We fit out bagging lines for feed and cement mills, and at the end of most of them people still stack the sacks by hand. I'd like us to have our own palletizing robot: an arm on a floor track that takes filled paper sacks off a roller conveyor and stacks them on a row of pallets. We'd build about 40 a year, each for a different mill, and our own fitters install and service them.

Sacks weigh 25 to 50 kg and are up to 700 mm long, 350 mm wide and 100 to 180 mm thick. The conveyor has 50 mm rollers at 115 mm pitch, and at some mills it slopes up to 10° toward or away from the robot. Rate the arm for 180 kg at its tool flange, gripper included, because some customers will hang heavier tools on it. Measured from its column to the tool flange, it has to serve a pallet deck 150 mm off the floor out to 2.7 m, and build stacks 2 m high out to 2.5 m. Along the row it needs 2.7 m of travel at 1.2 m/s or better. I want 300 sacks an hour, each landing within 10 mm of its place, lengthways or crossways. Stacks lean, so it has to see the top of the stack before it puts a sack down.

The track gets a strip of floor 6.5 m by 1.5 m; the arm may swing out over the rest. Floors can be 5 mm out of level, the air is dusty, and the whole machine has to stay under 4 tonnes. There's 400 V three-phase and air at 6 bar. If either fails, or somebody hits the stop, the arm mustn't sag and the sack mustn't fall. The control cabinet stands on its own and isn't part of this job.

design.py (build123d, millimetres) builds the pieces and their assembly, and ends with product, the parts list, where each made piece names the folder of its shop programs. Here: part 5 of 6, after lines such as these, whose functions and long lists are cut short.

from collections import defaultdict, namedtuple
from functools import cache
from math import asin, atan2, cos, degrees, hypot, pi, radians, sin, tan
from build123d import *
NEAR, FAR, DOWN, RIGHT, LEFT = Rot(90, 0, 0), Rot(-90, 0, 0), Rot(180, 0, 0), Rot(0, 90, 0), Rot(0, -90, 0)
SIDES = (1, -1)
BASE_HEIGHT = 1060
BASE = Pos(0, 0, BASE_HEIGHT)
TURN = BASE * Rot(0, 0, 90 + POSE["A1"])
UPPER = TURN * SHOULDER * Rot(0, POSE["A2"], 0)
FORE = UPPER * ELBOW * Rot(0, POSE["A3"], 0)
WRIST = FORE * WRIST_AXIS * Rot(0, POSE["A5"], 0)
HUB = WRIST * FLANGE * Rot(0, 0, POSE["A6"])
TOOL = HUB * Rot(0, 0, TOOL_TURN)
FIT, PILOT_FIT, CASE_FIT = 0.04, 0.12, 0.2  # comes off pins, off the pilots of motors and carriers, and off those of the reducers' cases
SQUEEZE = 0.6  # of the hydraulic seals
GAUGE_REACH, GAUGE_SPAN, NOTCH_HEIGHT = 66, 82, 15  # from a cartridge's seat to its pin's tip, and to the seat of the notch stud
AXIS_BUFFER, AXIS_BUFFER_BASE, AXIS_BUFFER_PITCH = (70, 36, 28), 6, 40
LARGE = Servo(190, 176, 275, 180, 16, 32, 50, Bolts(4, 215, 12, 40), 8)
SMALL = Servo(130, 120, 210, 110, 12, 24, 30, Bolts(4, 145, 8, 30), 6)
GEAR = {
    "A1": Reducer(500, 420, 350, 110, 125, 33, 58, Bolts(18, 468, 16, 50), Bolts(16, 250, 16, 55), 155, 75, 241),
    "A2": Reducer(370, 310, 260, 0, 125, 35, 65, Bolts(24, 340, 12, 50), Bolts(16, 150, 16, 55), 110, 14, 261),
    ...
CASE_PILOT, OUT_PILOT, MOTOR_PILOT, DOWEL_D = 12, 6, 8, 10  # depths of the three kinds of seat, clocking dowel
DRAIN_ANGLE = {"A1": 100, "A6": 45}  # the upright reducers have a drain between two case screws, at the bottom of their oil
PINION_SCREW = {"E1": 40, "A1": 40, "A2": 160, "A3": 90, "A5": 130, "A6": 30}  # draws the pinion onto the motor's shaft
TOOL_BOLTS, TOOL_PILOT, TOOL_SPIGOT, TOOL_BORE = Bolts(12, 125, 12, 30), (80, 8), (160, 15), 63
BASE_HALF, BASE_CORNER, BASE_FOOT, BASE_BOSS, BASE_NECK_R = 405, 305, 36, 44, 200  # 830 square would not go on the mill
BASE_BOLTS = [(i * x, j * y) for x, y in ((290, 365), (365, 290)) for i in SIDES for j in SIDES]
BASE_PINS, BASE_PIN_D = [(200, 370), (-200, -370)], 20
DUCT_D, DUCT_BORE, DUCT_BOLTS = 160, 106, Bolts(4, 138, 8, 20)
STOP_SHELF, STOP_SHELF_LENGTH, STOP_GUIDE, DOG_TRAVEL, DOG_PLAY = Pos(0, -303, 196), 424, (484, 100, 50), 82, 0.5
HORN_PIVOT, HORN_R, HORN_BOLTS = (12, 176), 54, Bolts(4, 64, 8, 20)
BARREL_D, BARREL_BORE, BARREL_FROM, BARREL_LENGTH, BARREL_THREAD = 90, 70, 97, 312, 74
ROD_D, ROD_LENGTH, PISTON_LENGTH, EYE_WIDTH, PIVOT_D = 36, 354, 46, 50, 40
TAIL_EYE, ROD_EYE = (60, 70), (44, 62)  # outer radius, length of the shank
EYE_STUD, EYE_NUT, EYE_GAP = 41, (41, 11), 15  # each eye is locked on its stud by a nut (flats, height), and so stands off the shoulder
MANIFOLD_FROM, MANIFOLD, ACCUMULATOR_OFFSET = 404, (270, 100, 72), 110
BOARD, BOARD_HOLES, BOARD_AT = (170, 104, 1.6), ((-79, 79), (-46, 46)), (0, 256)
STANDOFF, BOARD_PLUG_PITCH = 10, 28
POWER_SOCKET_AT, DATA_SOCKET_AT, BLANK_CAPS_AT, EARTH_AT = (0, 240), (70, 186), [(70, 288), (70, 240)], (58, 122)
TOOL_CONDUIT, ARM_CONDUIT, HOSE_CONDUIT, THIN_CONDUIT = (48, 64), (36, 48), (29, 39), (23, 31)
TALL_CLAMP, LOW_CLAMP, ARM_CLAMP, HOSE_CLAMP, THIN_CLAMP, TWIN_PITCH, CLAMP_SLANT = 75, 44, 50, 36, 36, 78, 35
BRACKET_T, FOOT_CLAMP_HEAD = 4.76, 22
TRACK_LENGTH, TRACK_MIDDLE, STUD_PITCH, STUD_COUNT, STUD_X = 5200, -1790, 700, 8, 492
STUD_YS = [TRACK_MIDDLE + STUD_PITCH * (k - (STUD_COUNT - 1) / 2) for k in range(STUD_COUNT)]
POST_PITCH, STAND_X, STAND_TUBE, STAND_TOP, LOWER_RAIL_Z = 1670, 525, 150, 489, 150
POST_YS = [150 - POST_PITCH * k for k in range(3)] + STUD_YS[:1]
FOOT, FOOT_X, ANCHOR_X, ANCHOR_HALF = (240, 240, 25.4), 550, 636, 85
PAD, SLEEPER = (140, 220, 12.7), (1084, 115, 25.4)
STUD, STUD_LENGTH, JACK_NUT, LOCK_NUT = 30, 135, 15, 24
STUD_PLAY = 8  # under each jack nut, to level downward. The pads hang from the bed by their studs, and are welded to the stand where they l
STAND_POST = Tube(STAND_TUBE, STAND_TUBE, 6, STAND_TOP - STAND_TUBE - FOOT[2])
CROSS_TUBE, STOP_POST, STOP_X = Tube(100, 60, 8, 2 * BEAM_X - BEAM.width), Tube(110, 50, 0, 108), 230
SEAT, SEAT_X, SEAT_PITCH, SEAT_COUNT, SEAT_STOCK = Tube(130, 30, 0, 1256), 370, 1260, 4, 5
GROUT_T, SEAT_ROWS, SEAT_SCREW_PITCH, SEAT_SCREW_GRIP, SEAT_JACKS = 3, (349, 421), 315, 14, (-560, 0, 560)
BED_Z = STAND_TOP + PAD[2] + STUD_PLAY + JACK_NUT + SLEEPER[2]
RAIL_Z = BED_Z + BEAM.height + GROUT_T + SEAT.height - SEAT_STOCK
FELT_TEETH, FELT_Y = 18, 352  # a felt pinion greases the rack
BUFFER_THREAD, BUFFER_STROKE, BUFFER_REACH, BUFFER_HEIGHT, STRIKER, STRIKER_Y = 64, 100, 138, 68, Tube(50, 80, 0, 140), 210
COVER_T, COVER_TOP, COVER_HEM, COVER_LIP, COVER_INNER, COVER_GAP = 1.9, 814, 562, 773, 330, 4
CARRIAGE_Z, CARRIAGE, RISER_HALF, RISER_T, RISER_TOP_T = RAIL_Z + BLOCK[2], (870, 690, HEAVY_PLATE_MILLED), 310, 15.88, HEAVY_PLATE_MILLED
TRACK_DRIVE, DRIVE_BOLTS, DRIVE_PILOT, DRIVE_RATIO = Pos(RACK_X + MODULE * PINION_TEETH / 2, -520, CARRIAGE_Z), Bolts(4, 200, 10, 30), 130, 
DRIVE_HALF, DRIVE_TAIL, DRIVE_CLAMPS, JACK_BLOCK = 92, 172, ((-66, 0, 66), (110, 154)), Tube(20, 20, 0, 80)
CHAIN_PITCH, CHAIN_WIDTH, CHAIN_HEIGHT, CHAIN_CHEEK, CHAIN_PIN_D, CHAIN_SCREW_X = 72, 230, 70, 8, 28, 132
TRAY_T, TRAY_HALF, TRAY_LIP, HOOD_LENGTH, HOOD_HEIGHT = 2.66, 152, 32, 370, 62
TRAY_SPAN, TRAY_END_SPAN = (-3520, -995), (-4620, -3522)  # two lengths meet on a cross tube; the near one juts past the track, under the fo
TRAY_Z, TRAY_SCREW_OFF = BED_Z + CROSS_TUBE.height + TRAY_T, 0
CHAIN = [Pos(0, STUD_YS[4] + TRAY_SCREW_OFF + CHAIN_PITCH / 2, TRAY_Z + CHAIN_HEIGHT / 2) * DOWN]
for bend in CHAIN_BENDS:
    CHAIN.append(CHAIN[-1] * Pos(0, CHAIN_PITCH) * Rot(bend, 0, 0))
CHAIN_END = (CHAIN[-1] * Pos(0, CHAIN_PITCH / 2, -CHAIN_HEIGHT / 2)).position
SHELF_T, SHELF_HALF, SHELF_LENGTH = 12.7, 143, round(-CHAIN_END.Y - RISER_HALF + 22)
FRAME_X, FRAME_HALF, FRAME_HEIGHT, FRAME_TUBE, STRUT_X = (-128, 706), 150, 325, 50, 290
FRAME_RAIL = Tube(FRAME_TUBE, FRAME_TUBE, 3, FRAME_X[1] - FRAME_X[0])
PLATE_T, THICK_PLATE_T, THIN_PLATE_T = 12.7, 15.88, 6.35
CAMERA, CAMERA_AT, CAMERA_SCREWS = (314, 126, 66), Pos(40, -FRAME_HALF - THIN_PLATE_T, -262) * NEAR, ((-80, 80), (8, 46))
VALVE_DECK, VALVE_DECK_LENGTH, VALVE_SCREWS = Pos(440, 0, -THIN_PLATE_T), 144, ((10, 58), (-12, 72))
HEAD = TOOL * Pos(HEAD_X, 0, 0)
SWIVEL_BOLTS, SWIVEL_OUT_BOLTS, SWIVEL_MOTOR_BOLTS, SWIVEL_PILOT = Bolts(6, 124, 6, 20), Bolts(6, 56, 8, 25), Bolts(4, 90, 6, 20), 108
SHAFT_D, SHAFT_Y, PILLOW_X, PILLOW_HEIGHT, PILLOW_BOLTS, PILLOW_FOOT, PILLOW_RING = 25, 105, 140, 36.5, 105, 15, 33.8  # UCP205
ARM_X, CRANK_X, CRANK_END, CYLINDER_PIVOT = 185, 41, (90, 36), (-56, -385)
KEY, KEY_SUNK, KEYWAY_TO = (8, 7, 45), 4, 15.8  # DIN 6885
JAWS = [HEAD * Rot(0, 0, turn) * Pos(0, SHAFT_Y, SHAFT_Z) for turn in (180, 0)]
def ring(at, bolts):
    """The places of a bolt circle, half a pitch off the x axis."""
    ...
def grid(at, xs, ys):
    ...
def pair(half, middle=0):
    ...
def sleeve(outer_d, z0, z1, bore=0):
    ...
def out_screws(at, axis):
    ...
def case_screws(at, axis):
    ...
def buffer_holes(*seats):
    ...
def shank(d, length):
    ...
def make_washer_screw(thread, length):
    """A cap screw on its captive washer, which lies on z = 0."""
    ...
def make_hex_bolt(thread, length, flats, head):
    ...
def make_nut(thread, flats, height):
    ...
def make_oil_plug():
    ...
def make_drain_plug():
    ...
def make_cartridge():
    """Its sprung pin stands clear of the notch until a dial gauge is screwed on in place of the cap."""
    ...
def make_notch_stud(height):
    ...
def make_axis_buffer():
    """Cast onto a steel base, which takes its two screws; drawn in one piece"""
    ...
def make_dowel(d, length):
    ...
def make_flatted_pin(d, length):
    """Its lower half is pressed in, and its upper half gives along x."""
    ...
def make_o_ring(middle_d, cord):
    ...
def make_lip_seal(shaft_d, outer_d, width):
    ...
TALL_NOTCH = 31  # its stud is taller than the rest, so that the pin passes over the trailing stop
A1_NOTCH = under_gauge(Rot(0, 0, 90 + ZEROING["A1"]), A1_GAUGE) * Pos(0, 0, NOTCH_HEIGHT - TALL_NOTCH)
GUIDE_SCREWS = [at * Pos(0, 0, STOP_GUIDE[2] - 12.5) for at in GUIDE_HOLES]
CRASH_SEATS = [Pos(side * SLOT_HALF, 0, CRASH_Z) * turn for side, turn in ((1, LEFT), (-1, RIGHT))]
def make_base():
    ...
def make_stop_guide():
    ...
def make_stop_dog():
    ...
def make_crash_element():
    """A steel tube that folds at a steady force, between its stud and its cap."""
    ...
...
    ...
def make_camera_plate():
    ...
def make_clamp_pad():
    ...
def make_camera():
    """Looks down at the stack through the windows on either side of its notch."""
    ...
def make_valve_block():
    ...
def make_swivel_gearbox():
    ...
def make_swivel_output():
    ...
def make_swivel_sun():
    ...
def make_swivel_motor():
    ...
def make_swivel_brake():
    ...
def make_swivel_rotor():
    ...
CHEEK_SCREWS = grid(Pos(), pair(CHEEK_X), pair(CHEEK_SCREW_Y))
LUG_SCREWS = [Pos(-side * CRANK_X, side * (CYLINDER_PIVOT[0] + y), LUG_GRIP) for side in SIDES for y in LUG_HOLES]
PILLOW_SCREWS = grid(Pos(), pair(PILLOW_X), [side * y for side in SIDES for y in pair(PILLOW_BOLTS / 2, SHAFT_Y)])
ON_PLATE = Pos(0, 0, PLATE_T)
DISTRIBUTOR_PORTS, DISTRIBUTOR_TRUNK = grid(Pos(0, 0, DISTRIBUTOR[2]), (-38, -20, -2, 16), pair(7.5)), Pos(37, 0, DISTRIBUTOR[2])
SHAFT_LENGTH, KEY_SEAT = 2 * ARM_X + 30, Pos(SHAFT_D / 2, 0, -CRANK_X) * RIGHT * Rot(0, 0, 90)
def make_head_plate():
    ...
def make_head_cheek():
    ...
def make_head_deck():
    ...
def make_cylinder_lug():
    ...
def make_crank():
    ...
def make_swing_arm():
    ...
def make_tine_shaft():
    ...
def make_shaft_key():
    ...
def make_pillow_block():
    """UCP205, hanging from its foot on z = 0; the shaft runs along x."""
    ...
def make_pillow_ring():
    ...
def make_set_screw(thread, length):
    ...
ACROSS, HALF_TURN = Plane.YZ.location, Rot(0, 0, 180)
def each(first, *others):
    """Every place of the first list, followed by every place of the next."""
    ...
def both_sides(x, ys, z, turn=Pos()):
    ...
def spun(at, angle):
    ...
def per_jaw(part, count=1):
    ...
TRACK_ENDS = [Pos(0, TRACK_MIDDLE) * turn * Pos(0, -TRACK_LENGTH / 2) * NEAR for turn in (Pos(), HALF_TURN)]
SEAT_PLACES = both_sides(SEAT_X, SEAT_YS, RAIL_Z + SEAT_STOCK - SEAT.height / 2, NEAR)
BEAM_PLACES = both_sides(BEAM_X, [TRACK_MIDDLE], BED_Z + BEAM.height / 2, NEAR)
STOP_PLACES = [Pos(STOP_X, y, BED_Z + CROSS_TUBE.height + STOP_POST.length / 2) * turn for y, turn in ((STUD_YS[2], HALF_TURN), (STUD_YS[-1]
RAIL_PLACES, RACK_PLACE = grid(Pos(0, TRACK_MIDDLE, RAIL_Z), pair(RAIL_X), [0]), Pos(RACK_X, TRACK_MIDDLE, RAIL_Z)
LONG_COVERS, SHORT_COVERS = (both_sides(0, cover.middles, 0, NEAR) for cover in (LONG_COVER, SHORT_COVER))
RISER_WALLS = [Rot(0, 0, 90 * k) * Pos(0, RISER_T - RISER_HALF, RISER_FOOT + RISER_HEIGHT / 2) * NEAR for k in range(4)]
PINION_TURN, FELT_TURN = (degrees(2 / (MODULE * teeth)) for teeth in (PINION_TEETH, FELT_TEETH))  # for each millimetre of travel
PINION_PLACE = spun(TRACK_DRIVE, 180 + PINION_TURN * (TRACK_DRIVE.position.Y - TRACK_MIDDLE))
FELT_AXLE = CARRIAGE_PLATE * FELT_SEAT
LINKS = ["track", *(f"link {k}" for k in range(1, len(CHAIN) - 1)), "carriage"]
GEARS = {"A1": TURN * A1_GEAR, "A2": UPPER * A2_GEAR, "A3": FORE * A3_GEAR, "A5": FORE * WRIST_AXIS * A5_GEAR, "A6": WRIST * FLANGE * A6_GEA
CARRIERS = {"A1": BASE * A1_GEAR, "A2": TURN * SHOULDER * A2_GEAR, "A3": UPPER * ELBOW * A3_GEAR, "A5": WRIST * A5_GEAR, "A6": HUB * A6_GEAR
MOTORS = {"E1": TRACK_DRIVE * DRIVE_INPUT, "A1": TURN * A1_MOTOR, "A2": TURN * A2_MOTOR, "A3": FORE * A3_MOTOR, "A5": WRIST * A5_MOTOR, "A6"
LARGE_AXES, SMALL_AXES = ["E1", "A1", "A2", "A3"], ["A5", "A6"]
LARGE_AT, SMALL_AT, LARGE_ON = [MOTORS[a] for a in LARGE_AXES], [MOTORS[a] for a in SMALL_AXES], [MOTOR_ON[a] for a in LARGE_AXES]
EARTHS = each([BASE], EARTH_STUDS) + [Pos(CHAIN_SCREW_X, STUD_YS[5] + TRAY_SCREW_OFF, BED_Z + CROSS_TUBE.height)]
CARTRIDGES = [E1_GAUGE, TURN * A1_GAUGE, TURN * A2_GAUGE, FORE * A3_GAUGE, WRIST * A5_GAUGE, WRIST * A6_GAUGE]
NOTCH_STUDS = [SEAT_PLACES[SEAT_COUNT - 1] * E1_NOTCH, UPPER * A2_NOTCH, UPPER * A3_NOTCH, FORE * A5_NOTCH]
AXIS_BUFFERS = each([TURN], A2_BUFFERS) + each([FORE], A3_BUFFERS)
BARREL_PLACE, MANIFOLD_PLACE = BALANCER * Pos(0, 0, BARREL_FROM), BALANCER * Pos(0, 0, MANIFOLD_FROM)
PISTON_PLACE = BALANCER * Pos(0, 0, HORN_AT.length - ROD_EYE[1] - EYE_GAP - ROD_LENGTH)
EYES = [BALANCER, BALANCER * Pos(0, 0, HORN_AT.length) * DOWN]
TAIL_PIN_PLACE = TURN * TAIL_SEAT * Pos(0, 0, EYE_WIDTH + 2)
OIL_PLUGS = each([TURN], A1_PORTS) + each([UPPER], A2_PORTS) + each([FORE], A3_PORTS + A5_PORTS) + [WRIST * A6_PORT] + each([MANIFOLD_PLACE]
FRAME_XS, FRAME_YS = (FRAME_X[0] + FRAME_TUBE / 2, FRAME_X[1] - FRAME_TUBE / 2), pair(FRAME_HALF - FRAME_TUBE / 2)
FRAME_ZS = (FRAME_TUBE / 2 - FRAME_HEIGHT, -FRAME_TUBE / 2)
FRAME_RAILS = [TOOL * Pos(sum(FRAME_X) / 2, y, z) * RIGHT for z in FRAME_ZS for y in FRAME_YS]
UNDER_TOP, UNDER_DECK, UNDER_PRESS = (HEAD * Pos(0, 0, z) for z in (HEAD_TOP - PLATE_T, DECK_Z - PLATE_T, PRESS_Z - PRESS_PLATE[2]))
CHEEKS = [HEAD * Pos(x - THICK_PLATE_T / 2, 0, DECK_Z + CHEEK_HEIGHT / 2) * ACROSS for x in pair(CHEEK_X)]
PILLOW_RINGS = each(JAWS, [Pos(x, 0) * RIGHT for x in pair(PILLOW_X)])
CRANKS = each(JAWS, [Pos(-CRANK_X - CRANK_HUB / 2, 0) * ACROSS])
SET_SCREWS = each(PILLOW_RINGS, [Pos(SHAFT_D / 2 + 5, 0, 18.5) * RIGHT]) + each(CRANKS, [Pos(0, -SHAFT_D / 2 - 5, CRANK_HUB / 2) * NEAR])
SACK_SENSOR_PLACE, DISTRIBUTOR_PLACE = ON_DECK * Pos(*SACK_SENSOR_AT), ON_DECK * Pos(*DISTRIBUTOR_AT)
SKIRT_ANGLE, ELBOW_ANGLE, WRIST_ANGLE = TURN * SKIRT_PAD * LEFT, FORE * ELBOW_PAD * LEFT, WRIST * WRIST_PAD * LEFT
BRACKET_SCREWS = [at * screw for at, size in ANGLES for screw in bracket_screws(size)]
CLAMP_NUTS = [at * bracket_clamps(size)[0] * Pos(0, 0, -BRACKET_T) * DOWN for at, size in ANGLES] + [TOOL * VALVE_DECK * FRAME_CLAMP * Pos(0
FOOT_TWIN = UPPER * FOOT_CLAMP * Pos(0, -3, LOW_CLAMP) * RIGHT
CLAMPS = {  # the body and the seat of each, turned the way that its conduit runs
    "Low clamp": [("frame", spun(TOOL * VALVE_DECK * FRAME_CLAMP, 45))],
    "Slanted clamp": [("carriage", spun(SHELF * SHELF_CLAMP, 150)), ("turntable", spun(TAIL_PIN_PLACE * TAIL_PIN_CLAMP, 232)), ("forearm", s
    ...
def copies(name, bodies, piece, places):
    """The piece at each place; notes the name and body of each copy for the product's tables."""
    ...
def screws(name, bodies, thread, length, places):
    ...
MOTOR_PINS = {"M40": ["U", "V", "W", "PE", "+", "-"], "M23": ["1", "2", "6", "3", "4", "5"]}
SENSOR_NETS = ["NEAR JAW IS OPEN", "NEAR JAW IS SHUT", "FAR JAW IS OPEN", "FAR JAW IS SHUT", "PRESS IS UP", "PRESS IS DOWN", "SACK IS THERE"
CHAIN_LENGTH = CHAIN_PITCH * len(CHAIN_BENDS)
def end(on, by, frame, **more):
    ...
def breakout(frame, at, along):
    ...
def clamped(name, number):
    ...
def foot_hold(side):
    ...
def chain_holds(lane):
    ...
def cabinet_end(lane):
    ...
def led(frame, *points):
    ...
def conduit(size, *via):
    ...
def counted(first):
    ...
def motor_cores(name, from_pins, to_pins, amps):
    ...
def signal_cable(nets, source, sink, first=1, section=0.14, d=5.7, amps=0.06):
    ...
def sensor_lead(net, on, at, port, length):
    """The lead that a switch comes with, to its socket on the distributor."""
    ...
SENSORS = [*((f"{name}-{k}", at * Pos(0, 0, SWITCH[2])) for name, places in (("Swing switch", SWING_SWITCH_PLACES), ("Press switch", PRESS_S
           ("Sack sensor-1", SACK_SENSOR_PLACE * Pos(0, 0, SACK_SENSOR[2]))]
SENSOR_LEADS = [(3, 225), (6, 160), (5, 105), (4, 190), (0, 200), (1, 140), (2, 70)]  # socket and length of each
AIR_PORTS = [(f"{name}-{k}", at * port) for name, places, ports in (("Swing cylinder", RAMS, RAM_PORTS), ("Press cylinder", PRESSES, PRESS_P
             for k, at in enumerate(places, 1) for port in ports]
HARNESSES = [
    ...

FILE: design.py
    {"name": "Tool",
     "ends": {"cabinet": cabinet_end(0), "air": end("Valve block-1", "fitting", TOOL * VALVE_BLOCK * VALVE_INLET), "valves": end("Valve block-1", "M23 19", TOOL * VALVE_BLOCK * VALVE_SOCKET),
              "camera": end("Camera-1", "M12 8", TOOL * CAMERA_AT * CAMERA_SOCKET, keyed="X-coded"),
              "swivel power": end("Swivel motor-1", "M17 6", HEAD * SWIVEL_SOCKETS[0]), "swivel encoder": end("Swivel motor-1", "M12 4", HEAD * SWIVEL_SOCKETS[1])},
     "holds": {**chain_holds(0), "shelf": clamped("Slanted clamp", 1), "tail": clamped("Slanted clamp", 2), "foot": foot_hold(-1),
               "forearm": clamped("Slanted clamp", 3), "frame": clamped("Low clamp", 1)},
     "runs": [{"via": ["cabinet", 401, "fixed"], "cover": "ties"}, {"via": ["fixed", CHAIN_LENGTH, "moving"], "chain": True}, ["moving", 195, "shelf"],
              # Slanted clamps lead one loop back along the riser and the other out from the frame.
              conduit(TOOL_CONDUIT, "shelf", 2410, *led(BASE, (-290, -450, -80), (-450, -220, -180), (-620, 80, -220),
                                                        (-770, 300, -130), (-810, 300, 100), (-750, 80, 320), (-650, -170, 510)), "tail"),
              conduit(TOOL_CONDUIT, "tail", 1320, *led(TURN, (-300, -500, 710), (-130, -490, 590), (10, -460, 480), (160, -440, 450), (320, -390, 480), (410, -330, 590)), "foot"),
              conduit(TOOL_CONDUIT, "foot", 2085, *led(UPPER, (400, -270, -60), (1130, -215, -30), (1270, -250, -35), (1310, -370, -80)),
                      *led(FORE, (200, -400, 50), (400, -230, 0), (560, -170, -20)), "forearm"),
              conduit(TOOL_CONDUIT, "forearm", 2090, *led(TOOL, (-590, -130, 450), (-540, -290, 200), (-430, -520, 0), (-260, -670, -110), (-40, -620, -120), (160, -330, -30)), "frame"),
              ["frame", 370, *led(TOOL, (530, -70, 90), (510, -30, 150)), "air"], ["frame", 405, "valves"],
              ["frame", 1255, *led(TOOL, (560, -60, -20), (380, -70, -130), (-60, -170, -170), (-230, -190, -300)), "camera"],
              *(["frame", 540, *led(TOOL, (555, -70, 0), (510, -80, -75), (400, -65, -97)), f"swivel {use}"] for use in ("power", "encoder"))],
     "cables": [{"kind": "PU hose 10x7", "d": 10, "from": "cabinet", "to": "air"}, {"kind": "Cat6 robot cable", "d": 6.5, "from": "cabinet", "to": "camera", "amps": 0.5},
                signal_cable(["JAWS OPEN", "JAWS SHUT", "PRESS DOWN", "PRESS UP", "AIR GOOD", *SENSOR_NETS, "+24V", "GND", "PE"], "cabinet", "valves", 1, 0.25, 8.6, 0.5),
                {"kind": "6x0.75 screened robot cable", "d": 8.1, "from": "cabinet", "to": "swivel power", "cores": motor_cores("SWIVEL", counted(16), MOTOR_PINS["M23"], 3)},
                signal_cable(["+5V", "GND", "DATA+", "DATA-"], "cabinet", "swivel encoder", 22, 0.25, 5.2, 0.1)]},
    {"name": "Air",
     "ends": {**{f"valve {k}": end("Valve block-1", "fitting", TOOL * VALVE_BLOCK * at) for k, at in enumerate(VALVE_OUTLETS)},
              **{f"port {k}": end(on, "fitting", at) for k, (on, at) in enumerate(AIR_PORTS)},
              "inputs": end("Valve block-1", "M12 12", TOOL * VALVE_BLOCK * VALVE_INPUTS), "box": end("Sensor distributor-1", "M12 12", DISTRIBUTOR_PLACE * DISTRIBUTOR_TRUNK)},
     "holds": {"mouth": breakout(TOOL, (400, 125, 140), (-0.8, 0.6, 0)), "top": clamped("Hose clamp", 1), "back": clamped("Hose clamp", 2),
               "under": clamped("Hose clamp", 4), "front": clamped("Hose clamp", 3), "head": clamped("Hose clamp", 5)},
     "runs": [*([f"valve {k}", length, "mouth"] for k, length in enumerate((190, 175, 155, 140, 200, 185, 170, 160))),
              conduit(HOSE_CONDUIT, "mouth", 335, *led(TOOL, (275, 205, 85)), "top"), conduit(HOSE_CONDUIT, "top", 348, "back"), conduit(HOSE_CONDUIT, "back", 320, "under"),
              conduit(HOSE_CONDUIT, "under", 450, *led(TOOL, (290, 50, -374), (335, -50, -374)), "front"),
              conduit(HOSE_CONDUIT, "front", 840, *led(TOOL, (130, -125, -420), (80, -120, -560), (180, -115, -680), (330, -110, -610)), "head"),
              *(["head", length, f"port {k}"] for k, length in ((2, 115), (3, 260), (4, 200), (5, 160))),
              *(["head", length, *led(TOOL, (550, -110, -400), (620, -110, -395)), f"port {k}"] for k, length in ((0, 385), (1, 285), (6, 410), (7, 355))),
              ["inputs", 125, "mouth"], ["head", 145, "box"]],
     "cables": [{"kind": "blue PU hose 6x4", "d": 6, "from": f"valve {k}", "to": f"port {k}"} for k in range(8)] + [signal_cable([*SENSOR_NETS, "+24V", "GND"], "inputs", "box", amps=0.14)]},
    *(sensor_lead(net, *sensor, DISTRIBUTOR_PORTS[port], length) for net, sensor, (port, length) in zip(SENSOR_NETS, SENSORS, SENSOR_LEADS)),
]


if __name__ == "__main__":
    assembly = Compound(children=[
        *copies("Floor plate", "track", make_floor_plate(), both_sides(FOOT_X, POST_YS, 0)),  # Floor plate
        *copies("Floor anchor", "track", make_hex_bolt(24, FOOT[2], 36, 15), both_sides(ANCHOR_X, [y + off for y in POST_YS for off in pair(ANCHOR_HALF)], FOOT[2])),  # Floor anchor
        *copies("Stand post", "track", make_stand_post(), both_sides(STAND_X, POST_YS, FOOT[2] + STAND_POST.length / 2)),  # Stand post
        *copies("Stand brace", "track", make_stand_brace(), both_sides(STAND_X, [y - POST_PITCH / 2 for y in POST_YS[:2]], LOWER_RAIL_Z, NEAR)),  # Stand brace
        *copies("Stand rail", "track", make_stand_rail(), both_sides(STAND_X, [TRACK_MIDDLE], STAND_TOP - STAND_TUBE / 2, NEAR)),  # Stand rail
        *copies("Stand tie", "track", make_stand_tie(), [Pos(0, y, z) * ACROSS for z in (LOWER_RAIL_Z, STAND_TOP - STAND_TUBE / 2) for y in POST_YS]),  # Stand tie
        *copies("Stand cap", "track", make_stand_cap(), [end * Pos(x, STAND_TOP - STAND_TUBE / 2) for end in TRACK_ENDS for x in pair(STAND_X)]),  # Stand cap
        *copies("Stud pad", "track", make_stud_pad(), both_sides(STAND_X, STUD_YS, STAND_TOP)),  # Stud pad
        *copies("Levelling stud", "track", shank(STUD, STUD_LENGTH), both_sides(STUD_X, STUD_YS, STAND_TOP + 1 + STUD_LENGTH)),  # Levelling stud
        *copies("Jack nut", "track", make_nut(STUD, 46, JACK_NUT), both_sides(STUD_X, STUD_YS, STAND_TOP + PAD[2] + STUD_PLAY)),  # Jack nut
        *copies("Lock nut", "track", make_nut(STUD, 46, LOCK_NUT), both_sides(STUD_X, STUD_YS, BED_Z)),  # Lock nut

        *copies("Sleeper", "track", make_sleeper(), [Pos(0, y, BED_Z - SLEEPER[2]) for y in STUD_YS]),  # Sleeper
        *copies("Beam", "track", make_beam(BEAM_CUTS), BEAM_PLACES[:1]),  # Beam
        *copies("Left beam", "track", make_beam(LEFT_BEAM_CUTS), BEAM_PLACES[1:]),  # Left beam
        *copies("Cross tube", "track", make_cross_tube(), [Pos(0, y, BED_Z + CROSS_TUBE.height / 2) * ACROSS for y in STUD_YS]),  # Cross tube
        *copies("Rail seat", "track", make_rail_seat(), SEAT_PLACES[:SEAT_COUNT]),  # Rail seat
        *copies("Rack seat", "track", make_rack_seat(), SEAT_PLACES[SEAT_COUNT:]),  # Rack seat
        *copies("Seat jack screw", "track", make_set_screw(10, 20), each(SEAT_PLACES, SEAT_JACK_FEET, [Pos(0, 0, 20 - GROUT_T)])),  # Seat jack screw
        *screws("Seat screw", "track", 10, 25, each(SEAT_PLACES, SEAT_SCREWS)),  # Seat screw
        *copies("Grout", "track", make_grout(), BEAM_PLACES),  # Grout
        *copies("Beam cap", "track", make_beam_cap(), [end * Pos(x, (COVER_TOP + COVER_HEM) / 2 - 4) for end in TRACK_ENDS for x in pair((COVER_X + COVER_INNER) / 2)]),  # Beam cap
        *copies("Stop post", "track", make_stop_post(), STOP_PLACES),  # Stop post
        *copies("Track buffer", "track", make_track_buffer(), each(STOP_PLACES, [BUFFER_SEAT])),  # Track buffer
        *copies("Buffer nut", "track", make_nut(BUFFER_THREAD, 80, 10), each(STOP_PLACES, [BUFFER_SEAT, BUFFER_BACK])),  # Buffer nut
        *copies("Guide rail", "track", make_guide_rail(), RAIL_PLACES),  # Guide rail
        *screws("Rail screw", "track", 12, 40, each(RAIL_PLACES, RAIL_SCREWS)),  # Rail screw
        *copies("Rack", "track", make_rack(), [RACK_PLACE]),  # Rack
        *screws("Rack screw", "track", 8, 45, each([RACK_PLACE], RACK_SCREWS)),  # Rack screw
        *copies("Rack pin", "track", make_dowel(8, 60), each([RACK_PLACE], RACK_PINS, [Pos(0, 0, -60)])),  # Rack pin
        *copies("Rail cover", "track", make_rail_cover(LONG_COVER), LONG_COVERS),  # Rail cover
        *copies("Short rail cover", "track", make_rail_cover(SHORT_COVER), SHORT_COVERS),  # Short rail cover
        *screws("Cover screw", "track", 6, 10, each(LONG_COVERS, cover_screws(LONG_COVER)) + each(SHORT_COVERS, cover_screws(SHORT_COVER))),  # Cover screw
        *copies("Chain tray", "track", make_chain_tray(TRAY_SPAN), [Pos(0, sum(TRAY_SPAN) / 2, TRAY_Z) * NEAR]),  # Chain tray
        *copies("Tray end", "track", make_chain_tray(TRAY_END_SPAN), [Pos(0, sum(TRAY_END_SPAN) / 2, TRAY_Z) * NEAR]),  # Tray end
        *copies("Cable hood", "track", make_cable_hood(), [Pos(0, TRAY_SPAN[1] - HOOD_LENGTH / 2, TRAY_Z) * NEAR]),  # Cable hood
        *screws("Tray screw", "track", 8, 12, grid(Pos(0, TRAY_SCREW_OFF, TRAY_Z), pair(CHAIN_SCREW_X), STUD_YS[:4])),  # Tray screw

        *copies("Guide block", "carriage", make_guide_block(), each([Pos(0, 0, RAIL_Z)], BLOCK_PLACES)),  # Guide block
        *copies("Carriage plate", "carriage", make_carriage_plate(), [CARRIAGE_PLATE]),  # Carriage plate
        *copies("Striker", "carriage", make_striker(), [CARRIAGE_PLATE * Pos(STOP_X, STRIKER_Y, -STRIKER.height / 2) * NEAR]),  # Striker
        *copies("Jack block", "carriage", make_jack_block(), [JACK_PLACE]),  # Jack block
        *copies("Jack screw", "carriage", make_hex_bolt(8, JACK_SCREW, 13, 5.3), each([JACK_PLACE], JACK_HOLES, [Pos(0, 0, JACK_SCREW - JACK_BLOCK.width - JACK_GAP)])),  # Jack screw
        *copies("Jack screw nut", "carriage", make_nut(8, 13, 6.8), each([JACK_PLACE], JACK_HOLES)),  # Jack screw nut
        *copies("Drive plate", "carriage", make_drive_plate(), [TRACK_DRIVE * ON_DRIVE_PLATE.inverse()]),  # Drive plate
        *copies("Drive plate washer", "carriage", sleeve(35, 0, 5, 13), each([CARRIAGE_PLATE], DRIVE_CLAMP_HOLES)),  # Drive plate washer
        *screws("Drive plate screw", "carriage", 12, 50, each([CARRIAGE_PLATE], DRIVE_CLAMP_HOLES, [Pos(0, 0, 5)])),  # Drive plate screw
        *screws("Block screw", "carriage", 10, 45, each([CARRIAGE_PLATE], BLOCK_SCREWS)),  # Block screw
        *copies("Riser face", "carriage", make_riser_face(), RISER_WALLS[::2]),  # Riser face
        *copies("Riser side", "carriage", make_riser_side(), RISER_WALLS[1::2]),  # Riser side
        *copies("Riser top", "carriage", make_riser_top(), [Pos(0, 0, BASE_HEIGHT - RISER_TOP_T)]),  # Riser top
        *copies("Chain shelf", "carriage", make_chain_shelf(), [SHELF]),  # Chain shelf
        *copies("Shelf gusset", "carriage", make_shelf_gusset(), [Pos(x + SHELF_T / 2, -RISER_HALF, CHAIN_END.Z - SHELF_T) * HALF_TURN * ACROSS for x in pair(90)]),  # Shelf gusset
        *copies("Track gearbox", "carriage", make_track_gearbox(), [TRACK_DRIVE]),  # Track gearbox
        *copies("Track gearbox output", "track pinion", make_track_output(), [PINION_PLACE]),  # Track gearbox output
        *copies("Track gearbox input", "E1 rotor", make_input_pinion("E1", LARGE, 22), [MOTORS["E1"]]),  # Track gearbox input
        *screws("E1 pinion screw", "E1 rotor", LARGE.shaft_thread, PINION_SCREW["E1"], [MOTORS["E1"] * pinion_screw_seat("E1", LARGE)]),  # E1 pinion screw
        *copies("Track pinion", "track pinion", make_track_pinion(), [PINION_PLACE]),  # Track pinion
        *copies("Pinion washer", "track pinion", sleeve(45, 0, END_WASHER_T, 17), [PINION_PLACE * SHAFT_END]),  # Pinion washer
        *screws("Pinion screw", "track pinion", 16, 30, [PINION_PLACE * SHAFT_END * Pos(0, 0, END_WASHER_T)]),  # Pinion screw
        *screws("Drive screw", "carriage", *DRIVE_BOLTS[2:], ring(TRACK_DRIVE * Pos(0, 0, 15), DRIVE_BOLTS)),  # Drive screw
        *copies("Felt axle", "carriage", make_felt_axle(), [FELT_AXLE]),  # Felt axle
        *copies("Felt pinion", "felt pinion", make_felt_pinion(), [spun(FELT_AXLE, 180 + FELT_TURN * (FELT_Y - TRACK_MIDDLE))]),  # Felt pinion
        *copies("Lubricator", "carriage", make_lubricator(), [CARRIAGE_PLATE * FELT_SEAT * ON_CARRIAGE]),  # Lubricator

        *copies("Chain end", ["track", "carriage"], make_chain_end(), [CHAIN[0], CHAIN[-1]]),  # Chain end
        *copies("Chain link", LINKS[1:-1], make_chain_link(), CHAIN[1:-1]),  # Chain link
        *copies("Chain pin", [link for link in LINKS[1:] for _ in SIDES], make_chain_pin(), each(CHAIN[1:], [RIGHT, LEFT])),  # Chain pin
        *screws("Chain screw", 2 * ["track"] + 2 * ["carriage"], 8, 80, [Pos(0, 0, CHAIN_HEIGHT / 2) * Pos(at.position) for at in each([CHAIN[0], CHAIN[-1]], CHAIN_END_SCREWS)]),  # Chain screw

        *copies("Base", "carriage", make_base(), [BASE]),  # Base
        *copies("Base pin", "carriage", make_dowel(BASE_PIN_D, 40), [BASE * Pos(*BASE_PINS[0], -20)]),  # Base pin
        *copies("Flatted pin", "carriage", make_flatted_pin(BASE_PIN_D, 40), [spun(BASE * Pos(*BASE_PINS[1], -20), degrees(atan2(*BASE_PINS[0][::-1])))]),  # Flatted pin
        *copies("Base washer", "carriage", sleeve(44, 0, 4, 25), [BASE * Pos(x, y, BASE_BOSS) for x, y in BASE_BOLTS]),  # Base washer
        *copies("Base bolt", "carriage", make_hex_bolt(24, 90, 36, 15), [BASE * Pos(x, y, BASE_BOSS + 4) for x, y in BASE_BOLTS]),  # Base bolt
        *copies("Stop guide", "carriage", make_stop_guide(), [BASE * STOP_SHELF]),  # Stop guide
        *screws("Stop guide screw", "carriage", 12, 60, each([BASE * STOP_SHELF], GUIDE_SCREWS)),  # Stop guide screw
        *copies("Stop dog", "trailing stop", make_stop_dog(), [BASE * STOP_SHELF]),  # Stop dog
        *copies("Crash element", "carriage", make_crash_element(), each([BASE * STOP_SHELF], CRASH_SEATS)),  # Crash element
        *copies("Turntable", "turntable", make_turntable(), [TURN]),  # Turntable
        *copies("Upper arm", "upper arm", make_upper_arm(), [UPPER]),  # Upper arm
        *copies("Elbow lug", "upper arm", make_elbow_lug(), each([UPPER], ELBOW_LUGS)),  # Elbow lug
        *screws("Elbow lug screw", "upper arm", 8, 70, each([UPPER], ELBOW_LUGS, ELBOW_LUG_SCREWS)),  # Elbow lug screw
        *copies("Forearm", "forearm", make_forearm(), [FORE]),  # Forearm
        *copies("Wrist housing", "wrist", make_wrist_housing(), [WRIST]),  # Wrist housing
        *copies("Tool flange", "frame", make_tool_flange(), [HUB]),  # Tool flange
        *copies("Centring ring", "frame", make_centring_ring(), [HUB]),  # Centring ring
        *copies("Tool pin", "frame", make_dowel(DOWEL_D, 18), [HUB * TOOL_PIN * Pos(0, 0, -10)]),  # Tool pin

        *copies("Oil plug", 2 * ["turntable"] + 2 * ["upper arm"] + 4 * ["forearm"] + ["wrist"] + 2 * ["balancer"], make_oil_plug(), OIL_PLUGS),  # Oil plug
        *copies("Drain plug", ["turntable", "wrist"], make_drain_plug(), [GEARS[axis] * drain(axis) for axis in DRAIN_ANGLE]),  # Drain plug
        *screws("Vent screw", "wrist", 10, 12, [WRIST * A6_VENT]),  # Vent screw
        *screws("Plug screw", ["turntable", "wrist"], 10, 12, [TURN * DECK_PLUG, WRIST * DRUM_PLUG]),  # Plug screw
        *copies("Gauge holder", "wrist", make_gauge_holder(), [WRIST * HOLDER]),  # Gauge holder
        *screws("Holder screw", "wrist", 6, 30, each([WRIST * HOLDER], HOLDER_SCREWS)),  # Holder screw
        *copies("Zeroing cartridge", ["carriage", "turntable", "turntable", "forearm", "wrist", "wrist"], make_cartridge(), CARTRIDGES),  # Zeroing cartridge
        *copies("Notch stud", ["track", "upper arm", "upper arm", "forearm"], make_notch_stud(NOTCH_HEIGHT), NOTCH_STUDS),  # Notch stud
        *copies("Tall notch stud", "carriage", make_notch_stud(TALL_NOTCH), [BASE * A1_NOTCH]),  # Tall notch stud
        *copies("Axis buffer", 2 * ["turntable"] + 2 * ["forearm"], make_axis_buffer(), AXIS_BUFFERS),  # Axis buffer
        *screws("Buffer screw", 4 * ["turntable"] + 4 * ["forearm"], 6, 16, each(buffer_holes(*AXIS_BUFFERS), [Pos(0, 0, AXIS_BUFFER_BASE)])),  # Buffer screw

        *copies("A1 pin ring", "turntable", make_gear_case("A1"), [GEARS["A1"]]),  # A1 pin ring
        *copies("A1 carrier", "carriage", make_gear_carrier("A1"), [CARRIERS["A1"]]),  # A1 carrier
        *copies("A1 lobed disc", "carriage", make_lobed_disc(GEAR["A1"]), each([CARRIERS["A1"]], disc_places(GEAR["A1"]))),  # A1 lobed disc
        *copies("A1 crankshaft", "carriage", make_crankshaft(GEAR["A1"]), each([CARRIERS["A1"]], thirds(GEAR["A1"]))),  # A1 crankshaft
        *copies("A1 main bearing", "carriage", make_main_bearing(GEAR["A1"]), each([CARRIERS["A1"]], [Pos(0, 0, RACE_FROM), Pos(0, 0, stack(GEAR["A1"]).discs_to)])),  # A1 main bearing
        *copies("A1 lip seal", "turntable", make_lip_seal(GEAR["A1"].out_d, GEAR["A1"].out_d + 16, 10), [GEARS["A1"] * Pos(0, 0, SEAL_SPAN[0])]),  # A1 lip seal
        *copies("A1 case O-ring", "turntable", make_o_ring(GEAR["A1"].pilot_d - 1.6, 2), [GEARS["A1"] * Pos(0, 0, GEAR["A1"].flange_to + 5.5)]),  # A1 case O-ring
        *copies("A1 input pinion", "A1 rotor", make_input_pinion("A1", LARGE, LARGE.shaft / 2 + 6), [MOTORS["A1"]]),  # A1 input pinion
        *screws("A1 pinion screw", "A1 rotor", LARGE.shaft_thread, PINION_SCREW["A1"], [MOTORS["A1"] * pinion_screw_seat("A1", LARGE)]),  # A1 pinion screw
        *copies("A1 centre gear", "carriage", make_centre_gear("A1", LARGE), [CARRIERS["A1"]]),  # A1 centre gear
        *copies("A1 tube seal", "turntable", make_lip_seal(120, 140, 12), [TURN * A1_SEAL_SEAT * Pos(0, 0, -12)]),  # A1 tube seal
        *screws("A1 case screw", "turntable", *GEAR["A1"].case_bolts[2:], case_screws(GEARS["A1"], "A1")),  # A1 case screw
        *screws("A1 output screw", "carriage", *GEAR["A1"].out_bolts[2:], out_screws(CARRIERS["A1"], "A1")),  # A1 output screw

        *copies("A2 pin ring", "upper arm", make_gear_case("A2"), [GEARS["A2"]]),  # A2 pin ring
        *copies("A2 carrier", "turntable", make_gear_carrier("A2"), [CARRIERS["A2"]]),  # A2 carrier
        *copies("A2 lobed disc", "turntable", make_lobed_disc(GEAR["A2"]), each([CARRIERS["A2"]], disc_places(GEAR["A2"]))),  # A2 lobed disc
        *copies("A2 crankshaft", "turntable", make_crankshaft(GEAR["A2"]), each([CARRIERS["A2"]], thirds(GEAR["A2"]))),  # A2 crankshaft
        *copies("A2 main bearing", "turntable", make_main_bearing(GEAR["A2"]), each([CARRIERS["A2"]], [Pos(0, 0, RACE_FROM), Pos(0, 0, stack(GEAR["A2"]).discs_to)])),  # A2 main bearing
        *copies("A2 lip seal", "upper arm", make_lip_seal(GEAR["A2"].out_d, GEAR["A2"].out_d + 16, 10), [GEARS["A2"] * Pos(0, 0, SEAL_SPAN[0])]),  # A2 lip seal
        *copies("A2 case O-ring", "upper arm", make_o_ring(GEAR["A2"].pilot_d - 1.6, 2), [GEARS["A2"] * Pos(0, 0, GEAR["A2"].flange_to + 5.5)]),  # A2 case O-ring
        *copies("A2 carrier O-ring", "turntable", make_o_ring(GEAR["A2"].out_d - 1.6, 2), [CARRIERS["A2"] * Pos(0, 0, CARRIER_RING)]),  # A2 carrier O-ring
        *copies("A2 input pinion", "A2 rotor", make_input_pinion("A2", LARGE, GEAR["A2"].sun_r), [MOTORS["A2"]]),  # A2 input pinion
        *screws("A2 pinion screw", "A2 rotor", LARGE.shaft_thread, PINION_SCREW["A2"], [MOTORS["A2"] * pinion_screw_seat("A2", LARGE)]),  # A2 pinion screw
        *copies("A2 gear cover", "upper arm", make_gear_cover(GEAR["A2"]), [GEARS["A2"]]),  # A2 gear cover
        *screws("A2 case screw", "upper arm", *GEAR["A2"].case_bolts[2:], case_screws(GEARS["A2"], "A2")),  # A2 case screw
        *screws("A2 output screw", "turntable", *GEAR["A2"].out_bolts[2:], out_screws(CARRIERS["A2"], "A2")),  # A2 output screw

        *copies("A3 pin ring", "forearm", make_gear_case("A3"), [GEARS["A3"]]),  # A3 pin ring
        *copies("A3 carrier", "upper arm", make_gear_carrier("A3"), [CARRIERS["A3"]]),  # A3 carrier
        *copies("A3 lobed disc", "upper arm", make_lobed_disc(GEAR["A3"]), each([CARRIERS["A3"]], disc_places(GEAR["A3"]))),  # A3 lobed disc
        *copies("A3 crankshaft", "upper arm", make_crankshaft(GEAR["A3"]), each([CARRIERS["A3"]], thirds(GEAR["A3"]))),  # A3 crankshaft
        *copies("A3 main bearing", "upper arm", make_main_bearing(GEAR["A3"]), each([CARRIERS["A3"]], [Pos(0, 0, RACE_FROM), Pos(0, 0, stack(GEAR["A3"]).discs_to)])),  # A3 main bearing
        *copies("A3 lip seal", "forearm", make_lip_seal(GEAR["A3"].out_d, GEAR["A3"].out_d + 16, 10), [GEARS["A3"] * Pos(0, 0, SEAL_SPAN[0])]),  # A3 lip seal
        *copies("A3 case O-ring", "forearm", make_o_ring(GEAR["A3"].pilot_d - 1.6, 2), [GEARS["A3"] * Pos(0, 0, GEAR["A3"].flange_to + 5.5)]),  # A3 case O-ring
        *copies("A3 input pinion", "A3 rotor", make_input_pinion("A3", LARGE, GEAR["A3"].sun_r), [MOTORS["A3"]]),  # A3 input pinion
        *screws("A3 pinion screw", "A3 rotor", LARGE.shaft_thread, PINION_SCREW["A3"], [MOTORS["A3"] * pinion_screw_seat("A3", LARGE)]),  # A3 pinion screw
        *screws("A3 case screw", "forearm", *GEAR["A3"].case_bolts[2:], case_screws(GEARS["A3"], "A3")),  # A3 case screw
        *screws("A3 output screw", "upper arm", *GEAR["A3"].out_bolts[2:], out_screws(CARRIERS["A3"], "A3")),  # A3 output screw

        *copies("A5 pin ring", "forearm", make_gear_case("A5"), [GEARS["A5"]]),  # A5 pin ring
        *copies("A5 carrier", "wrist", make_gear_carrier("A5"), [CARRIERS["A5"]]),  # A5 carrier
        *copies("A5 lobed disc", "wrist", make_lobed_disc(GEAR["A5"]), each([CARRIERS["A5"]], disc_places(GEAR["A5"]))),  # A5 lobed disc
        *copies("A5 crankshaft", "wrist", make_crankshaft(GEAR["A5"]), each([CARRIERS["A5"]], thirds(GEAR["A5"]))),  # A5 crankshaft
        *copies("A5 main bearing", "wrist", make_main_bearing(GEAR["A5"]), each([CARRIERS["A5"]], [Pos(0, 0, RACE_FROM), Pos(0, 0, stack(GEAR["A5"]).discs_to)])),  # A5 main bearing
        *copies("A5 lip seal", "forearm", make_lip_seal(GEAR["A5"].out_d, GEAR["A5"].out_d + 16, 10), [GEARS["A5"] * Pos(0, 0, SEAL_SPAN[0])]),  # A5 lip seal
        *copies("A5 case O-ring", "forearm", make_o_ring(GEAR["A5"].pilot_d - 1.6, 2), [GEARS["A5"] * Pos(0, 0, GEAR["A5"].flange_to + 5.5)]),  # A5 case O-ring
        *copies("A5 carrier O-ring", "wrist", make_o_ring(GEAR["A5"].out_d - 1.6, 2), [CARRIERS["A5"] * Pos(0, 0, CARRIER_RING)]),  # A5 carrier O-ring
        *copies("A5 input pinion", "A5 rotor", make_input_pinion("A5", SMALL, GEAR["A5"].sun_r), [MOTORS["A5"]]),  # A5 input pinion
        *screws("A5 pinion screw", "A5 rotor", SMALL.shaft_thread, PINION_SCREW["A5"], [MOTORS["A5"] * pinion_screw_seat("A5", SMALL)]),  # A5 pinion screw
        *screws("A5 case screw", "forearm", *GEAR["A5"].case_bolts[2:], case_screws(GEARS["A5"], "A5")),  # A5 case screw
        *copies("A5 output screw", "wrist", make_washer_screw(*GEAR["A5"].out_bolts[2:]), out_screws(CARRIERS["A5"], "A5")),  # A5 output screw

        *copies("A6 pin ring", "wrist", make_gear_case("A6"), [GEARS["A6"]]),  # A6 pin ring
        *copies("A6 carrier", "frame", make_gear_carrier("A6"), [CARRIERS["A6"]]),  # A6 carrier
        *copies("A6 lobed disc", "frame", make_lobed_disc(GEAR["A6"]), each([CARRIERS["A6"]], disc_places(GEAR["A6"]))),  # A6 lobed disc
        *copies("A6 crankshaft", "frame", make_crankshaft(GEAR["A6"]), each([CARRIERS["A6"]], thirds(GEAR["A6"]))),  # A6 crankshaft
        *copies("A6 main bearing", "frame", make_main_bearing(GEAR["A6"]), each([CARRIERS["A6"]], [Pos(0, 0, RACE_FROM), Pos(0, 0, stack(GEAR["A6"]).discs_to)])),  # A6 main bearing
        *copies("A6 lip seal", "wrist", make_lip_seal(GEAR["A6"].out_d, GEAR["A6"].out_d + 16, 10), [GEARS["A6"] * Pos(0, 0, SEAL_SPAN[0])]),  # A6 lip seal
        *copies("A6 case O-ring", "wrist", make_o_ring(GEAR["A6"].pilot_d - 1.6, 2), [GEARS["A6"] * Pos(0, 0, GEAR["A6"].flange_to + 5.5)]),  # A6 case O-ring
        *copies("A6 input pinion", "A6 rotor", make_input_pinion("A6", SMALL, SMALL.shaft / 2 + 6), [MOTORS["A6"]]),  # A6 input pinion
        *screws("A6 pinion screw", "A6 rotor", SMALL.shaft_thread, PINION_SCREW["A6"], [MOTORS["A6"] * pinion_screw_seat("A6", SMALL)]),  # A6 pinion screw
        *copies("A6 centre gear", "frame", make_centre_gear("A6", SMALL), [CARRIERS["A6"]]),  # A6 centre gear
        *copies("A6 tube seal", "wrist", make_lip_seal(70, 85, 8), [WRIST * A6_SEAL_SEAT * Pos(0, 0, -8)]),  # A6 tube seal
        *screws("A6 case screw", "wrist", *GEAR["A6"].case_bolts[2:], case_screws(GEARS["A6"], "A6")),  # A6 case screw
        *screws("A6 output screw", "frame", *GEAR["A6"].out_bolts[2:], out_screws(CARRIERS["A6"], "A6")),  # A6 output screw

        *copies("Track motor housing", "carriage", make_motor_housing(LARGE, True), LARGE_AT[:1]),  # Track motor housing
        *copies("Large motor housing", LARGE_ON[1:], make_motor_housing(LARGE, False), LARGE_AT[1:]),  # Large motor housing
        *copies("A5 motor housing", "wrist", make_motor_housing(SMALL, False), SMALL_AT[:1]),  # A5 motor housing
        *copies("A6 motor housing", "wrist", make_motor_housing(SMALL, True), SMALL_AT[1:]),  # A6 motor housing
        *copies("Large motor stator", LARGE_ON, make_motor_stator(LARGE), LARGE_AT),  # Large motor stator
        *copies("Large motor rotor", [f"{axis} rotor" for axis in LARGE_AXES], make_motor_rotor(LARGE), LARGE_AT),  # Large motor rotor
        *copies("Large motor brake", LARGE_ON, make_motor_brake(LARGE), LARGE_AT),  # Large motor brake
        *copies("Large motor resolver", LARGE_ON, make_resolver(LARGE), LARGE_AT),  # Large motor resolver
        *copies("Large motor bearing", [body for body in LARGE_ON for _ in SIDES], make_ball_race(LARGE.shaft + FIT, LARGE.shaft + 36, 16), each(LARGE_AT, motor_bearings(LARGE))),  # Large motor bearing
        *copies("Large motor O-ring", LARGE_ON, make_o_ring(LARGE.pilot - 1.6, 2), each(LARGE_AT, [Pos(0, 0, -4)])),  # Large motor O-ring
        *copies("Large motor shaft seal", LARGE_ON, make_shaft_seal(LARGE), each(LARGE_AT, [SHAFT_SEAL_SEAT])),  # Large motor shaft seal
        *screws("Large motor screw", [body for body in LARGE_ON for _ in range(4)], *LARGE.bolts[2:], each(LARGE_AT, ring(Pos(0, 0, LARGE.foot), LARGE.bolts))),  # Large motor screw
        *copies("Small motor stator", "wrist", make_motor_stator(SMALL), SMALL_AT),  # Small motor stator
        *copies("Small motor rotor", [f"{axis} rotor" for axis in SMALL_AXES], make_motor_rotor(SMALL), SMALL_AT),  # Small motor rotor
        *copies("Small motor brake", "wrist", make_motor_brake(SMALL), SMALL_AT),  # Small motor brake
        *copies("Small motor resolver", "wrist", make_resolver(SMALL), SMALL_AT),  # Small motor resolver
        *copies("Small motor bearing", "wrist", make_ball_race(SMALL.shaft + FIT, SMALL.shaft + 36, 16), each(SMALL_AT, motor_bearings(SMALL))),  # Small motor bearing
        *copies("Small motor O-ring", "wrist", make_o_ring(SMALL.pilot - 1.6, 2), each(SMALL_AT, [Pos(0, 0, -4)])),  # Small motor O-ring
        *copies("Small motor shaft seal", "wrist", make_shaft_seal(SMALL), each(SMALL_AT, [SHAFT_SEAL_SEAT])),  # Small motor shaft seal
        *screws("Small motor screw", "wrist", *SMALL.bolts[2:], each(SMALL_AT, ring(Pos(0, 0, SMALL.foot), SMALL.bolts))),  # Small motor screw

        *copies("Manifold", "balancer", make_manifold(), [MANIFOLD_PLACE]),  # Manifold
        *copies("Balancer barrel", "balancer", make_balancer_barrel(), [BARREL_PLACE]),  # Balancer barrel
        *copies("Balancer bottom", "balancer", make_balancer_bottom(), [BARREL_PLACE]),  # Balancer bottom
        *copies("Bottom O-ring", "balancer", make_o_ring(BARREL_BORE - 2.4, 3), [BARREL_PLACE * Pos(0, 0, 32)]),  # Bottom O-ring
        *copies("Balancer rod", "balancer rod", make_balancer_rod(), [PISTON_PLACE]),  # Balancer rod
        *copies("Balancer piston", "balancer rod", make_balancer_piston(), [PISTON_PLACE]),  # Balancer piston
        *copies("Back-up ring", "balancer rod", sleeve(BARREL_BORE - 0.04, 0, BACK_UP_T, PISTON_GROOVE[0]), [PISTON_PLACE * Pos(0, 0, PISTON_GROOVE[1])]),  # Back-up ring
        *copies("Piston seal", "balancer rod", make_piston_seal(), [PISTON_PLACE * Pos(0, 0, PISTON_GROOVE[1] + BACK_UP_T)]),  # Piston seal
        *copies("Guide ring", "balancer rod", sleeve(BARREL_BORE - 0.06, 0.1, 9.9, GUIDE_GROOVES[0][0]), [PISTON_PLACE * Pos(0, 0, z) for _, z, _ in GUIDE_GROOVES]),  # Guide ring
        *copies("Piston O-ring", "balancer rod", make_o_ring(21.3, 2), [PISTON_PLACE * Pos(0, 0, -1.5)]),  # Piston O-ring
        *copies("Breather", "balancer", make_breather(), [BARREL_PLACE * BREATHER]),  # Breather
        *copies("Rod bush", "balancer", sleeve(*ROD_BUSH, ROD_D + 0.06), [MANIFOLD_PLACE]),  # Rod bush
        *copies("Rod seal", "balancer", make_lip_seal(ROD_D - 2 * SQUEEZE, ROD_BUSH[0], ROD_SEAL_FLOOR - ROD_BUSH[2]), [MANIFOLD_PLACE * Pos(0, 0, ROD_SEAL_FLOOR) * DOWN]),  # Rod seal
        *copies("Rod wiper", "balancer", make_lip_seal(ROD_D - SQUEEZE, WIPER[0], WIPER[2] - WIPER[1]), [MANIFOLD_PLACE * Pos(0, 0, WIPER[1])]),  # Rod wiper
        *copies("Bellows", "balancer", make_bellows(), [MANIFOLD_PLACE * Pos(0, 0, MANIFOLD[2])]),  # Bellows
        *copies("Tail eye", "balancer", make_rod_end(TAIL_EYE), EYES[:1]),  # Tail eye
        *copies("Rod eye", "balancer rod", make_rod_end(ROD_EYE), EYES[1:]),  # Rod eye
        *copies("Eye nut", ["balancer", "balancer rod"], make_nut(30, *EYE_NUT), [at * Pos(0, 0, eye[1]) for at, eye in zip(EYES, (TAIL_EYE, ROD_EYE))]),  # Eye nut
        *copies("Accumulator", "balancer", make_accumulator(), each([MANIFOLD_PLACE], ACCUMULATOR_PORTS)),  # Accumulator
        *copies("Pressure gauge", "balancer", make_gauge(), [MANIFOLD_PLACE * GAUGE_PORT]),  # Pressure gauge
        *copies("Filling valve", "balancer", make_filling_valve(), [MANIFOLD_PLACE * FILLER_PORT]),  # Filling valve
        *copies("Tail pin", "turntable", make_tail_pin(), [TAIL_PIN_PLACE]),  # Tail pin
        *screws("Tail pin screw", "turntable", 16, 110, [TAIL_PIN_PLACE * TAIL_PIN_SCREW]),  # Tail pin screw
        *copies("Horn pin", "upper arm", make_horn_pin(), [UPPER * HORN_SEAT]),  # Horn pin
        *screws("Horn pin screw", "upper arm", *HORN_BOLTS[2:], each([UPPER * HORN_SEAT], HORN_PIN_SCREWS)),  # Horn pin screw

        *copies("Box body", "carriage", make_box_body(), [BASE * BOX_MIDDLE]),  # Box body
        *copies("Box deck", "carriage", make_box_deck(), [BASE * Pos(0, 0, z) for z in BOX_DECK_ZS]),  # Box deck
        *copies("Box cover", "carriage", make_box_cover(), [BASE * BOX_MIDDLE]),  # Box cover
        *copies("Seal frame", "carriage", make_seal_frame(), [BASE * BOX_MIDDLE * Rot(0, turn, 0) for turn in (0, 180)]),  # Seal frame
        *copies("Box seal", "carriage", make_box_seal(), [BASE * BOX_MIDDLE]),  # Box seal
        *screws("Box screw", "carriage", 5, 12, each([BASE], BOX_SCREWS)),  # Box screw
        *copies("Entry plate", "carriage", make_entry_plate(), each([BASE * BOX_INSIDE], [Pos(), HALF_TURN])),  # Entry plate
        *copies("Grommet", "carriage", make_grommet(), [BASE * BOX_INSIDE * Pos(x, y) for x, y, _ in ENTRY_HOLES]),  # Grommet
        *screws("Duct screw", "carriage", *DUCT_BOLTS[2:], ring(BASE * BOX_INSIDE * Pos(0, 0, THIN_PLATE_T), DUCT_BOLTS)),  # Duct screw
        *copies("Standoff", "carriage", make_standoff(), grid(BASE * BOARD_SEAT, *BOARD_HOLES)),  # Standoff
        *copies("Resolver board", "carriage", make_resolver_board(), [BASE * BOARD_SEAT * Pos(0, 0, STANDOFF)]),  # Resolver board
        *screws("Board screw", "carriage", 3, 6, grid(BASE * BOARD_SEAT * Pos(0, 0, STANDOFF + BOARD[2]), *BOARD_HOLES)),  # Board screw
        *copies("Power socket", "carriage", make_power_socket(), [BASE * POWER_SOCKET]),  # Power socket
        *copies("Power plug", "carriage", make_power_plug(), [BASE * POWER_SOCKET]),  # Power plug
        *screws("Socket screw", "carriage", 4, 12, each([BASE * POWER_SOCKET * Pos(0, 0, 4)], POWER_SOCKET_SCREWS)),  # Socket screw
        *copies("Socket nut", "carriage", make_nut(4, 7, 3.2), each([BASE * POWER_SOCKET], POWER_SOCKET_SCREWS, [BEHIND_SHEET])),  # Socket nut
        *copies("Data socket", "carriage", make_data_socket(), [BASE * DATA_SOCKET]),  # Data socket
        *copies("Data plug", "carriage", make_data_plug(), [BASE * DATA_SOCKET]),  # Data plug
        *copies("Blank cap", "carriage", make_blank_cap(), [BASE * on_cover(*at) for at in BLANK_CAPS_AT]),  # Blank cap
        *copies("Panel nut", "carriage", make_nut(22, 27, 4), each([BASE], ROUND_SOCKETS, [BEHIND_SHEET])),  # Panel nut
        *screws("Earth screw", ["carriage", "carriage", "track"], 8, 12, EARTHS),  # Earth screw
        *copies("Earth nut", "carriage", make_nut(8, 13, 6.8), each(EARTHS[:2], [BEHIND_SHEET])),  # Earth nut

        *copies("Skirt bracket", "turntable", make_skirt_bracket(), [SKIRT_ANGLE]),  # Skirt bracket
        *copies("Elbow bracket", "forearm", make_elbow_bracket(), [ELBOW_ANGLE]),  # Elbow bracket
        *copies("Wrist bracket", "wrist", make_wrist_bracket(), [WRIST_ANGLE]),  # Wrist bracket
        *screws("Bracket screw", 2 * ["turntable"] + 2 * ["forearm"] + 2 * ["wrist"], 8, 20, BRACKET_SCREWS),  # Bracket screw
        *copies("Low clamp", [body for body, _ in CLAMPS["Low clamp"]], make_clamp(TOOL_CONDUIT[1], LOW_CLAMP), [at for _, at in CLAMPS["Low clamp"]]),  # Low clamp
        *copies("Slanted clamp", [body for body, _ in CLAMPS["Slanted clamp"]], make_clamp(TOOL_CONDUIT[1], TALL_CLAMP, CLAMP_SLANT), [at for _, at in CLAMPS["Slanted clamp"]]),  # Slanted clamp
        *copies("Arm clamp", [body for body, _ in CLAMPS["Arm clamp"]], make_clamp(ARM_CONDUIT[1], ARM_CLAMP), [at for _, at in CLAMPS["Arm clamp"]]),  # Arm clamp
        *copies("Hose clamp", [body for body, _ in CLAMPS["Hose clamp"]], make_clamp(HOSE_CONDUIT[1], HOSE_CLAMP), [at for _, at in CLAMPS["Hose clamp"]]),  # Hose clamp
        *copies("Thin clamp", [body for body, _ in CLAMPS["Thin clamp"]], make_clamp(THIN_CONDUIT[1], THIN_CLAMP), [at for _, at in CLAMPS["Thin clamp"]]),  # Thin clamp
        *copies("Clamp nut", ["turntable", "forearm", "wrist", "frame"], make_nut(10, 16, 5), CLAMP_NUTS),  # Clamp nut
        *copies("Foot clamp", "upper arm", make_foot_clamp(), [FOOT_TWIN]),  # Foot clamp
        *screws("Foot clamp screw", "upper arm", 10, 80, [UPPER * FOOT_CLAMP * Pos(0, 0, LOW_CLAMP + FOOT_CLAMP_HEAD)]),  # Foot clamp screw

        *copies("Frame rail", "frame", make_frame_rail(), FRAME_RAILS),  # Frame rail
        *copies("Frame post", "frame", make_frame_post(), grid(TOOL * Pos(0, 0, -FRAME_HEIGHT / 2), FRAME_XS, FRAME_YS)),  # Frame post
        *copies("Frame strut", "frame", make_frame_strut(), grid(TOOL * Pos(0, 0, -FRAME_HEIGHT / 2), [STRUT_X], FRAME_YS)),  # Frame strut
        *copies("Frame tie", "frame", make_frame_tie(), [TOOL * Pos(x, 0, z) * NEAR for z in FRAME_ZS for x in FRAME_XS]),  # Frame tie
        *copies("Tube plug", "frame", make_tube_plug(), [rail * end * Pos(0, 0, FRAME_RAIL.length / 2) for end in (Pos(), DOWN) for rail in FRAME_RAILS]),  # Tube plug
        *copies("Flange plate", "frame", make_flange_plate(), [TOOL * Pos(0, 0, -THICK_PLATE_T)]),  # Flange plate
        *screws("Flange screw", "frame", *TOOL_BOLTS[2:], ring(TOOL * Pos(0, 0, -THICK_PLATE_T) * DOWN, TOOL_BOLTS)),  # Flange screw
        *copies("Swivel plate", "frame", make_swivel_plate(), [HEAD * Pos(0, 0, -FRAME_HEIGHT)]),  # Swivel plate
        *copies("Valve deck", "frame", make_valve_deck(), [TOOL * VALVE_DECK]),  # Valve deck
        *copies("Camera plate", "frame", make_camera_plate(), [TOOL * CAMERA_AT * Pos(0, 0, -THIN_PLATE_T)]),  # Camera plate
        *copies("Clamp pad", "frame", make_clamp_pad(), each([TOOL], CLAMP_PADS)),  # Clamp pad
        *copies("Camera", "frame", make_camera(), [TOOL * CAMERA_AT]),  # Camera
        *screws("Camera screw", "frame", 6, 16, each(grid(TOOL * CAMERA_AT * Pos(0, 0, -THIN_PLATE_T), *CAMERA_SCREWS), [DOWN])),  # Camera screw
        *copies("Valve block", "frame", make_valve_block(), [TOOL * VALVE_BLOCK]),  # Valve block
        *screws("Valve screw", "frame", 5, 16, grid(TOOL * VALVE_DECK * Pos(0, 0, THIN_PLATE_T + 8), *VALVE_SCREWS)),  # Valve screw
        *copies("Swivel gearbox", "frame", make_swivel_gearbox(), [HEAD]),  # Swivel gearbox
        *copies("Swivel output", "head", make_swivel_output(), [HEAD]),  # Swivel output
        *copies("Swivel sun", "swivel rotor", make_swivel_sun(), [HEAD * SWIVEL_MOTOR]),  # Swivel sun
        *screws("Sun screw", "swivel rotor", 5, 25, [HEAD * SWIVEL_MOTOR * SUN_SCREW]),  # Sun screw
        *screws("Swivel screw", "frame", *SWIVEL_BOLTS[2:], ring(HEAD * SWIVEL_SEAT * Pos(0, 0, 10), SWIVEL_BOLTS)),  # Swivel screw
        *copies("Swivel motor", "frame", make_swivel_motor(), [HEAD * SWIVEL_MOTOR]),  # Swivel motor
        *copies("Swivel brake", "frame", make_swivel_brake(), [HEAD * SWIVEL_MOTOR]),  # Swivel brake
        *copies("Swivel rotor", "swivel rotor", make_swivel_rotor(), [HEAD * SWIVEL_MOTOR]),  # Swivel rotor
        *screws("Swivel motor screw", "frame", *SWIVEL_MOTOR_BOLTS[2:], ring(HEAD * SWIVEL_MOTOR * Pos(0, 0, 8), SWIVEL_MOTOR_BOLTS)),  # Swivel motor screw

        *copies("Head plate", "head", make_head_plate(), [UNDER_TOP]),  # Head plate
        *screws("Head screw", "head", *SWIVEL_OUT_BOLTS[2:], ring(UNDER_TOP * DOWN, SWIVEL_OUT_BOLTS)),  # Head screw
        *copies("Head cheek", "head", make_head_cheek(), CHEEKS),  # Head cheek
        *copies("Head deck", "head", make_head_deck(), [UNDER_DECK]),  # Head deck
        *screws("Cheek screw", "head", 8, 30, each([UNDER_TOP * ON_PLATE, UNDER_DECK * DOWN], CHEEK_SCREWS)),  # Cheek screw
        *copies("Cylinder lug", "head", make_cylinder_lug(), [HEAD * turn * Pos(-CRANK_X - PLATE_T / 2, *CYLINDER_PIVOT) * ACROSS for turn in (HALF_TURN, Pos())]),  # Cylinder lug
        *screws("Lug screw", "head", 6, 16, each([UNDER_TOP], LUG_SCREWS)),  # Lug screw

        *copies("Pillow block", "head", make_pillow_block(), each(JAWS, [Pos(x, 0, PILLOW_HEIGHT) for x in pair(PILLOW_X)])),  # Pillow block
        *copies("Pillow ring", per_jaw("jaw", 2), make_pillow_ring(), PILLOW_RINGS),  # Pillow ring
        *copies("Set screw", per_jaw("jaw", 2) + per_jaw("jaw"), make_set_screw(6, 5), SET_SCREWS),  # Set screw
        *screws("Pillow screw", "head", 10, 25, each([UNDER_DECK * Pos(0, 0, -PILLOW_FOOT) * DOWN], PILLOW_SCREWS)),  # Pillow screw
        *copies("Tine shaft", per_jaw("jaw"), make_tine_shaft(), each(JAWS, [ACROSS])),  # Tine shaft
        *copies("Shaft key", per_jaw("jaw"), make_shaft_key(), each(JAWS, [ACROSS * KEY_SEAT * Pos(0, 0, -KEY_SUNK)])),  # Shaft key
        *copies("Crank", per_jaw("jaw"), make_crank(), CRANKS),  # Crank
        *copies("Swing arm", per_jaw("jaw", 2), make_swing_arm(), each(JAWS, [Pos(x - THICK_PLATE_T / 2, 0) * ACROSS for x in pair(ARM_X)])),  # Swing arm
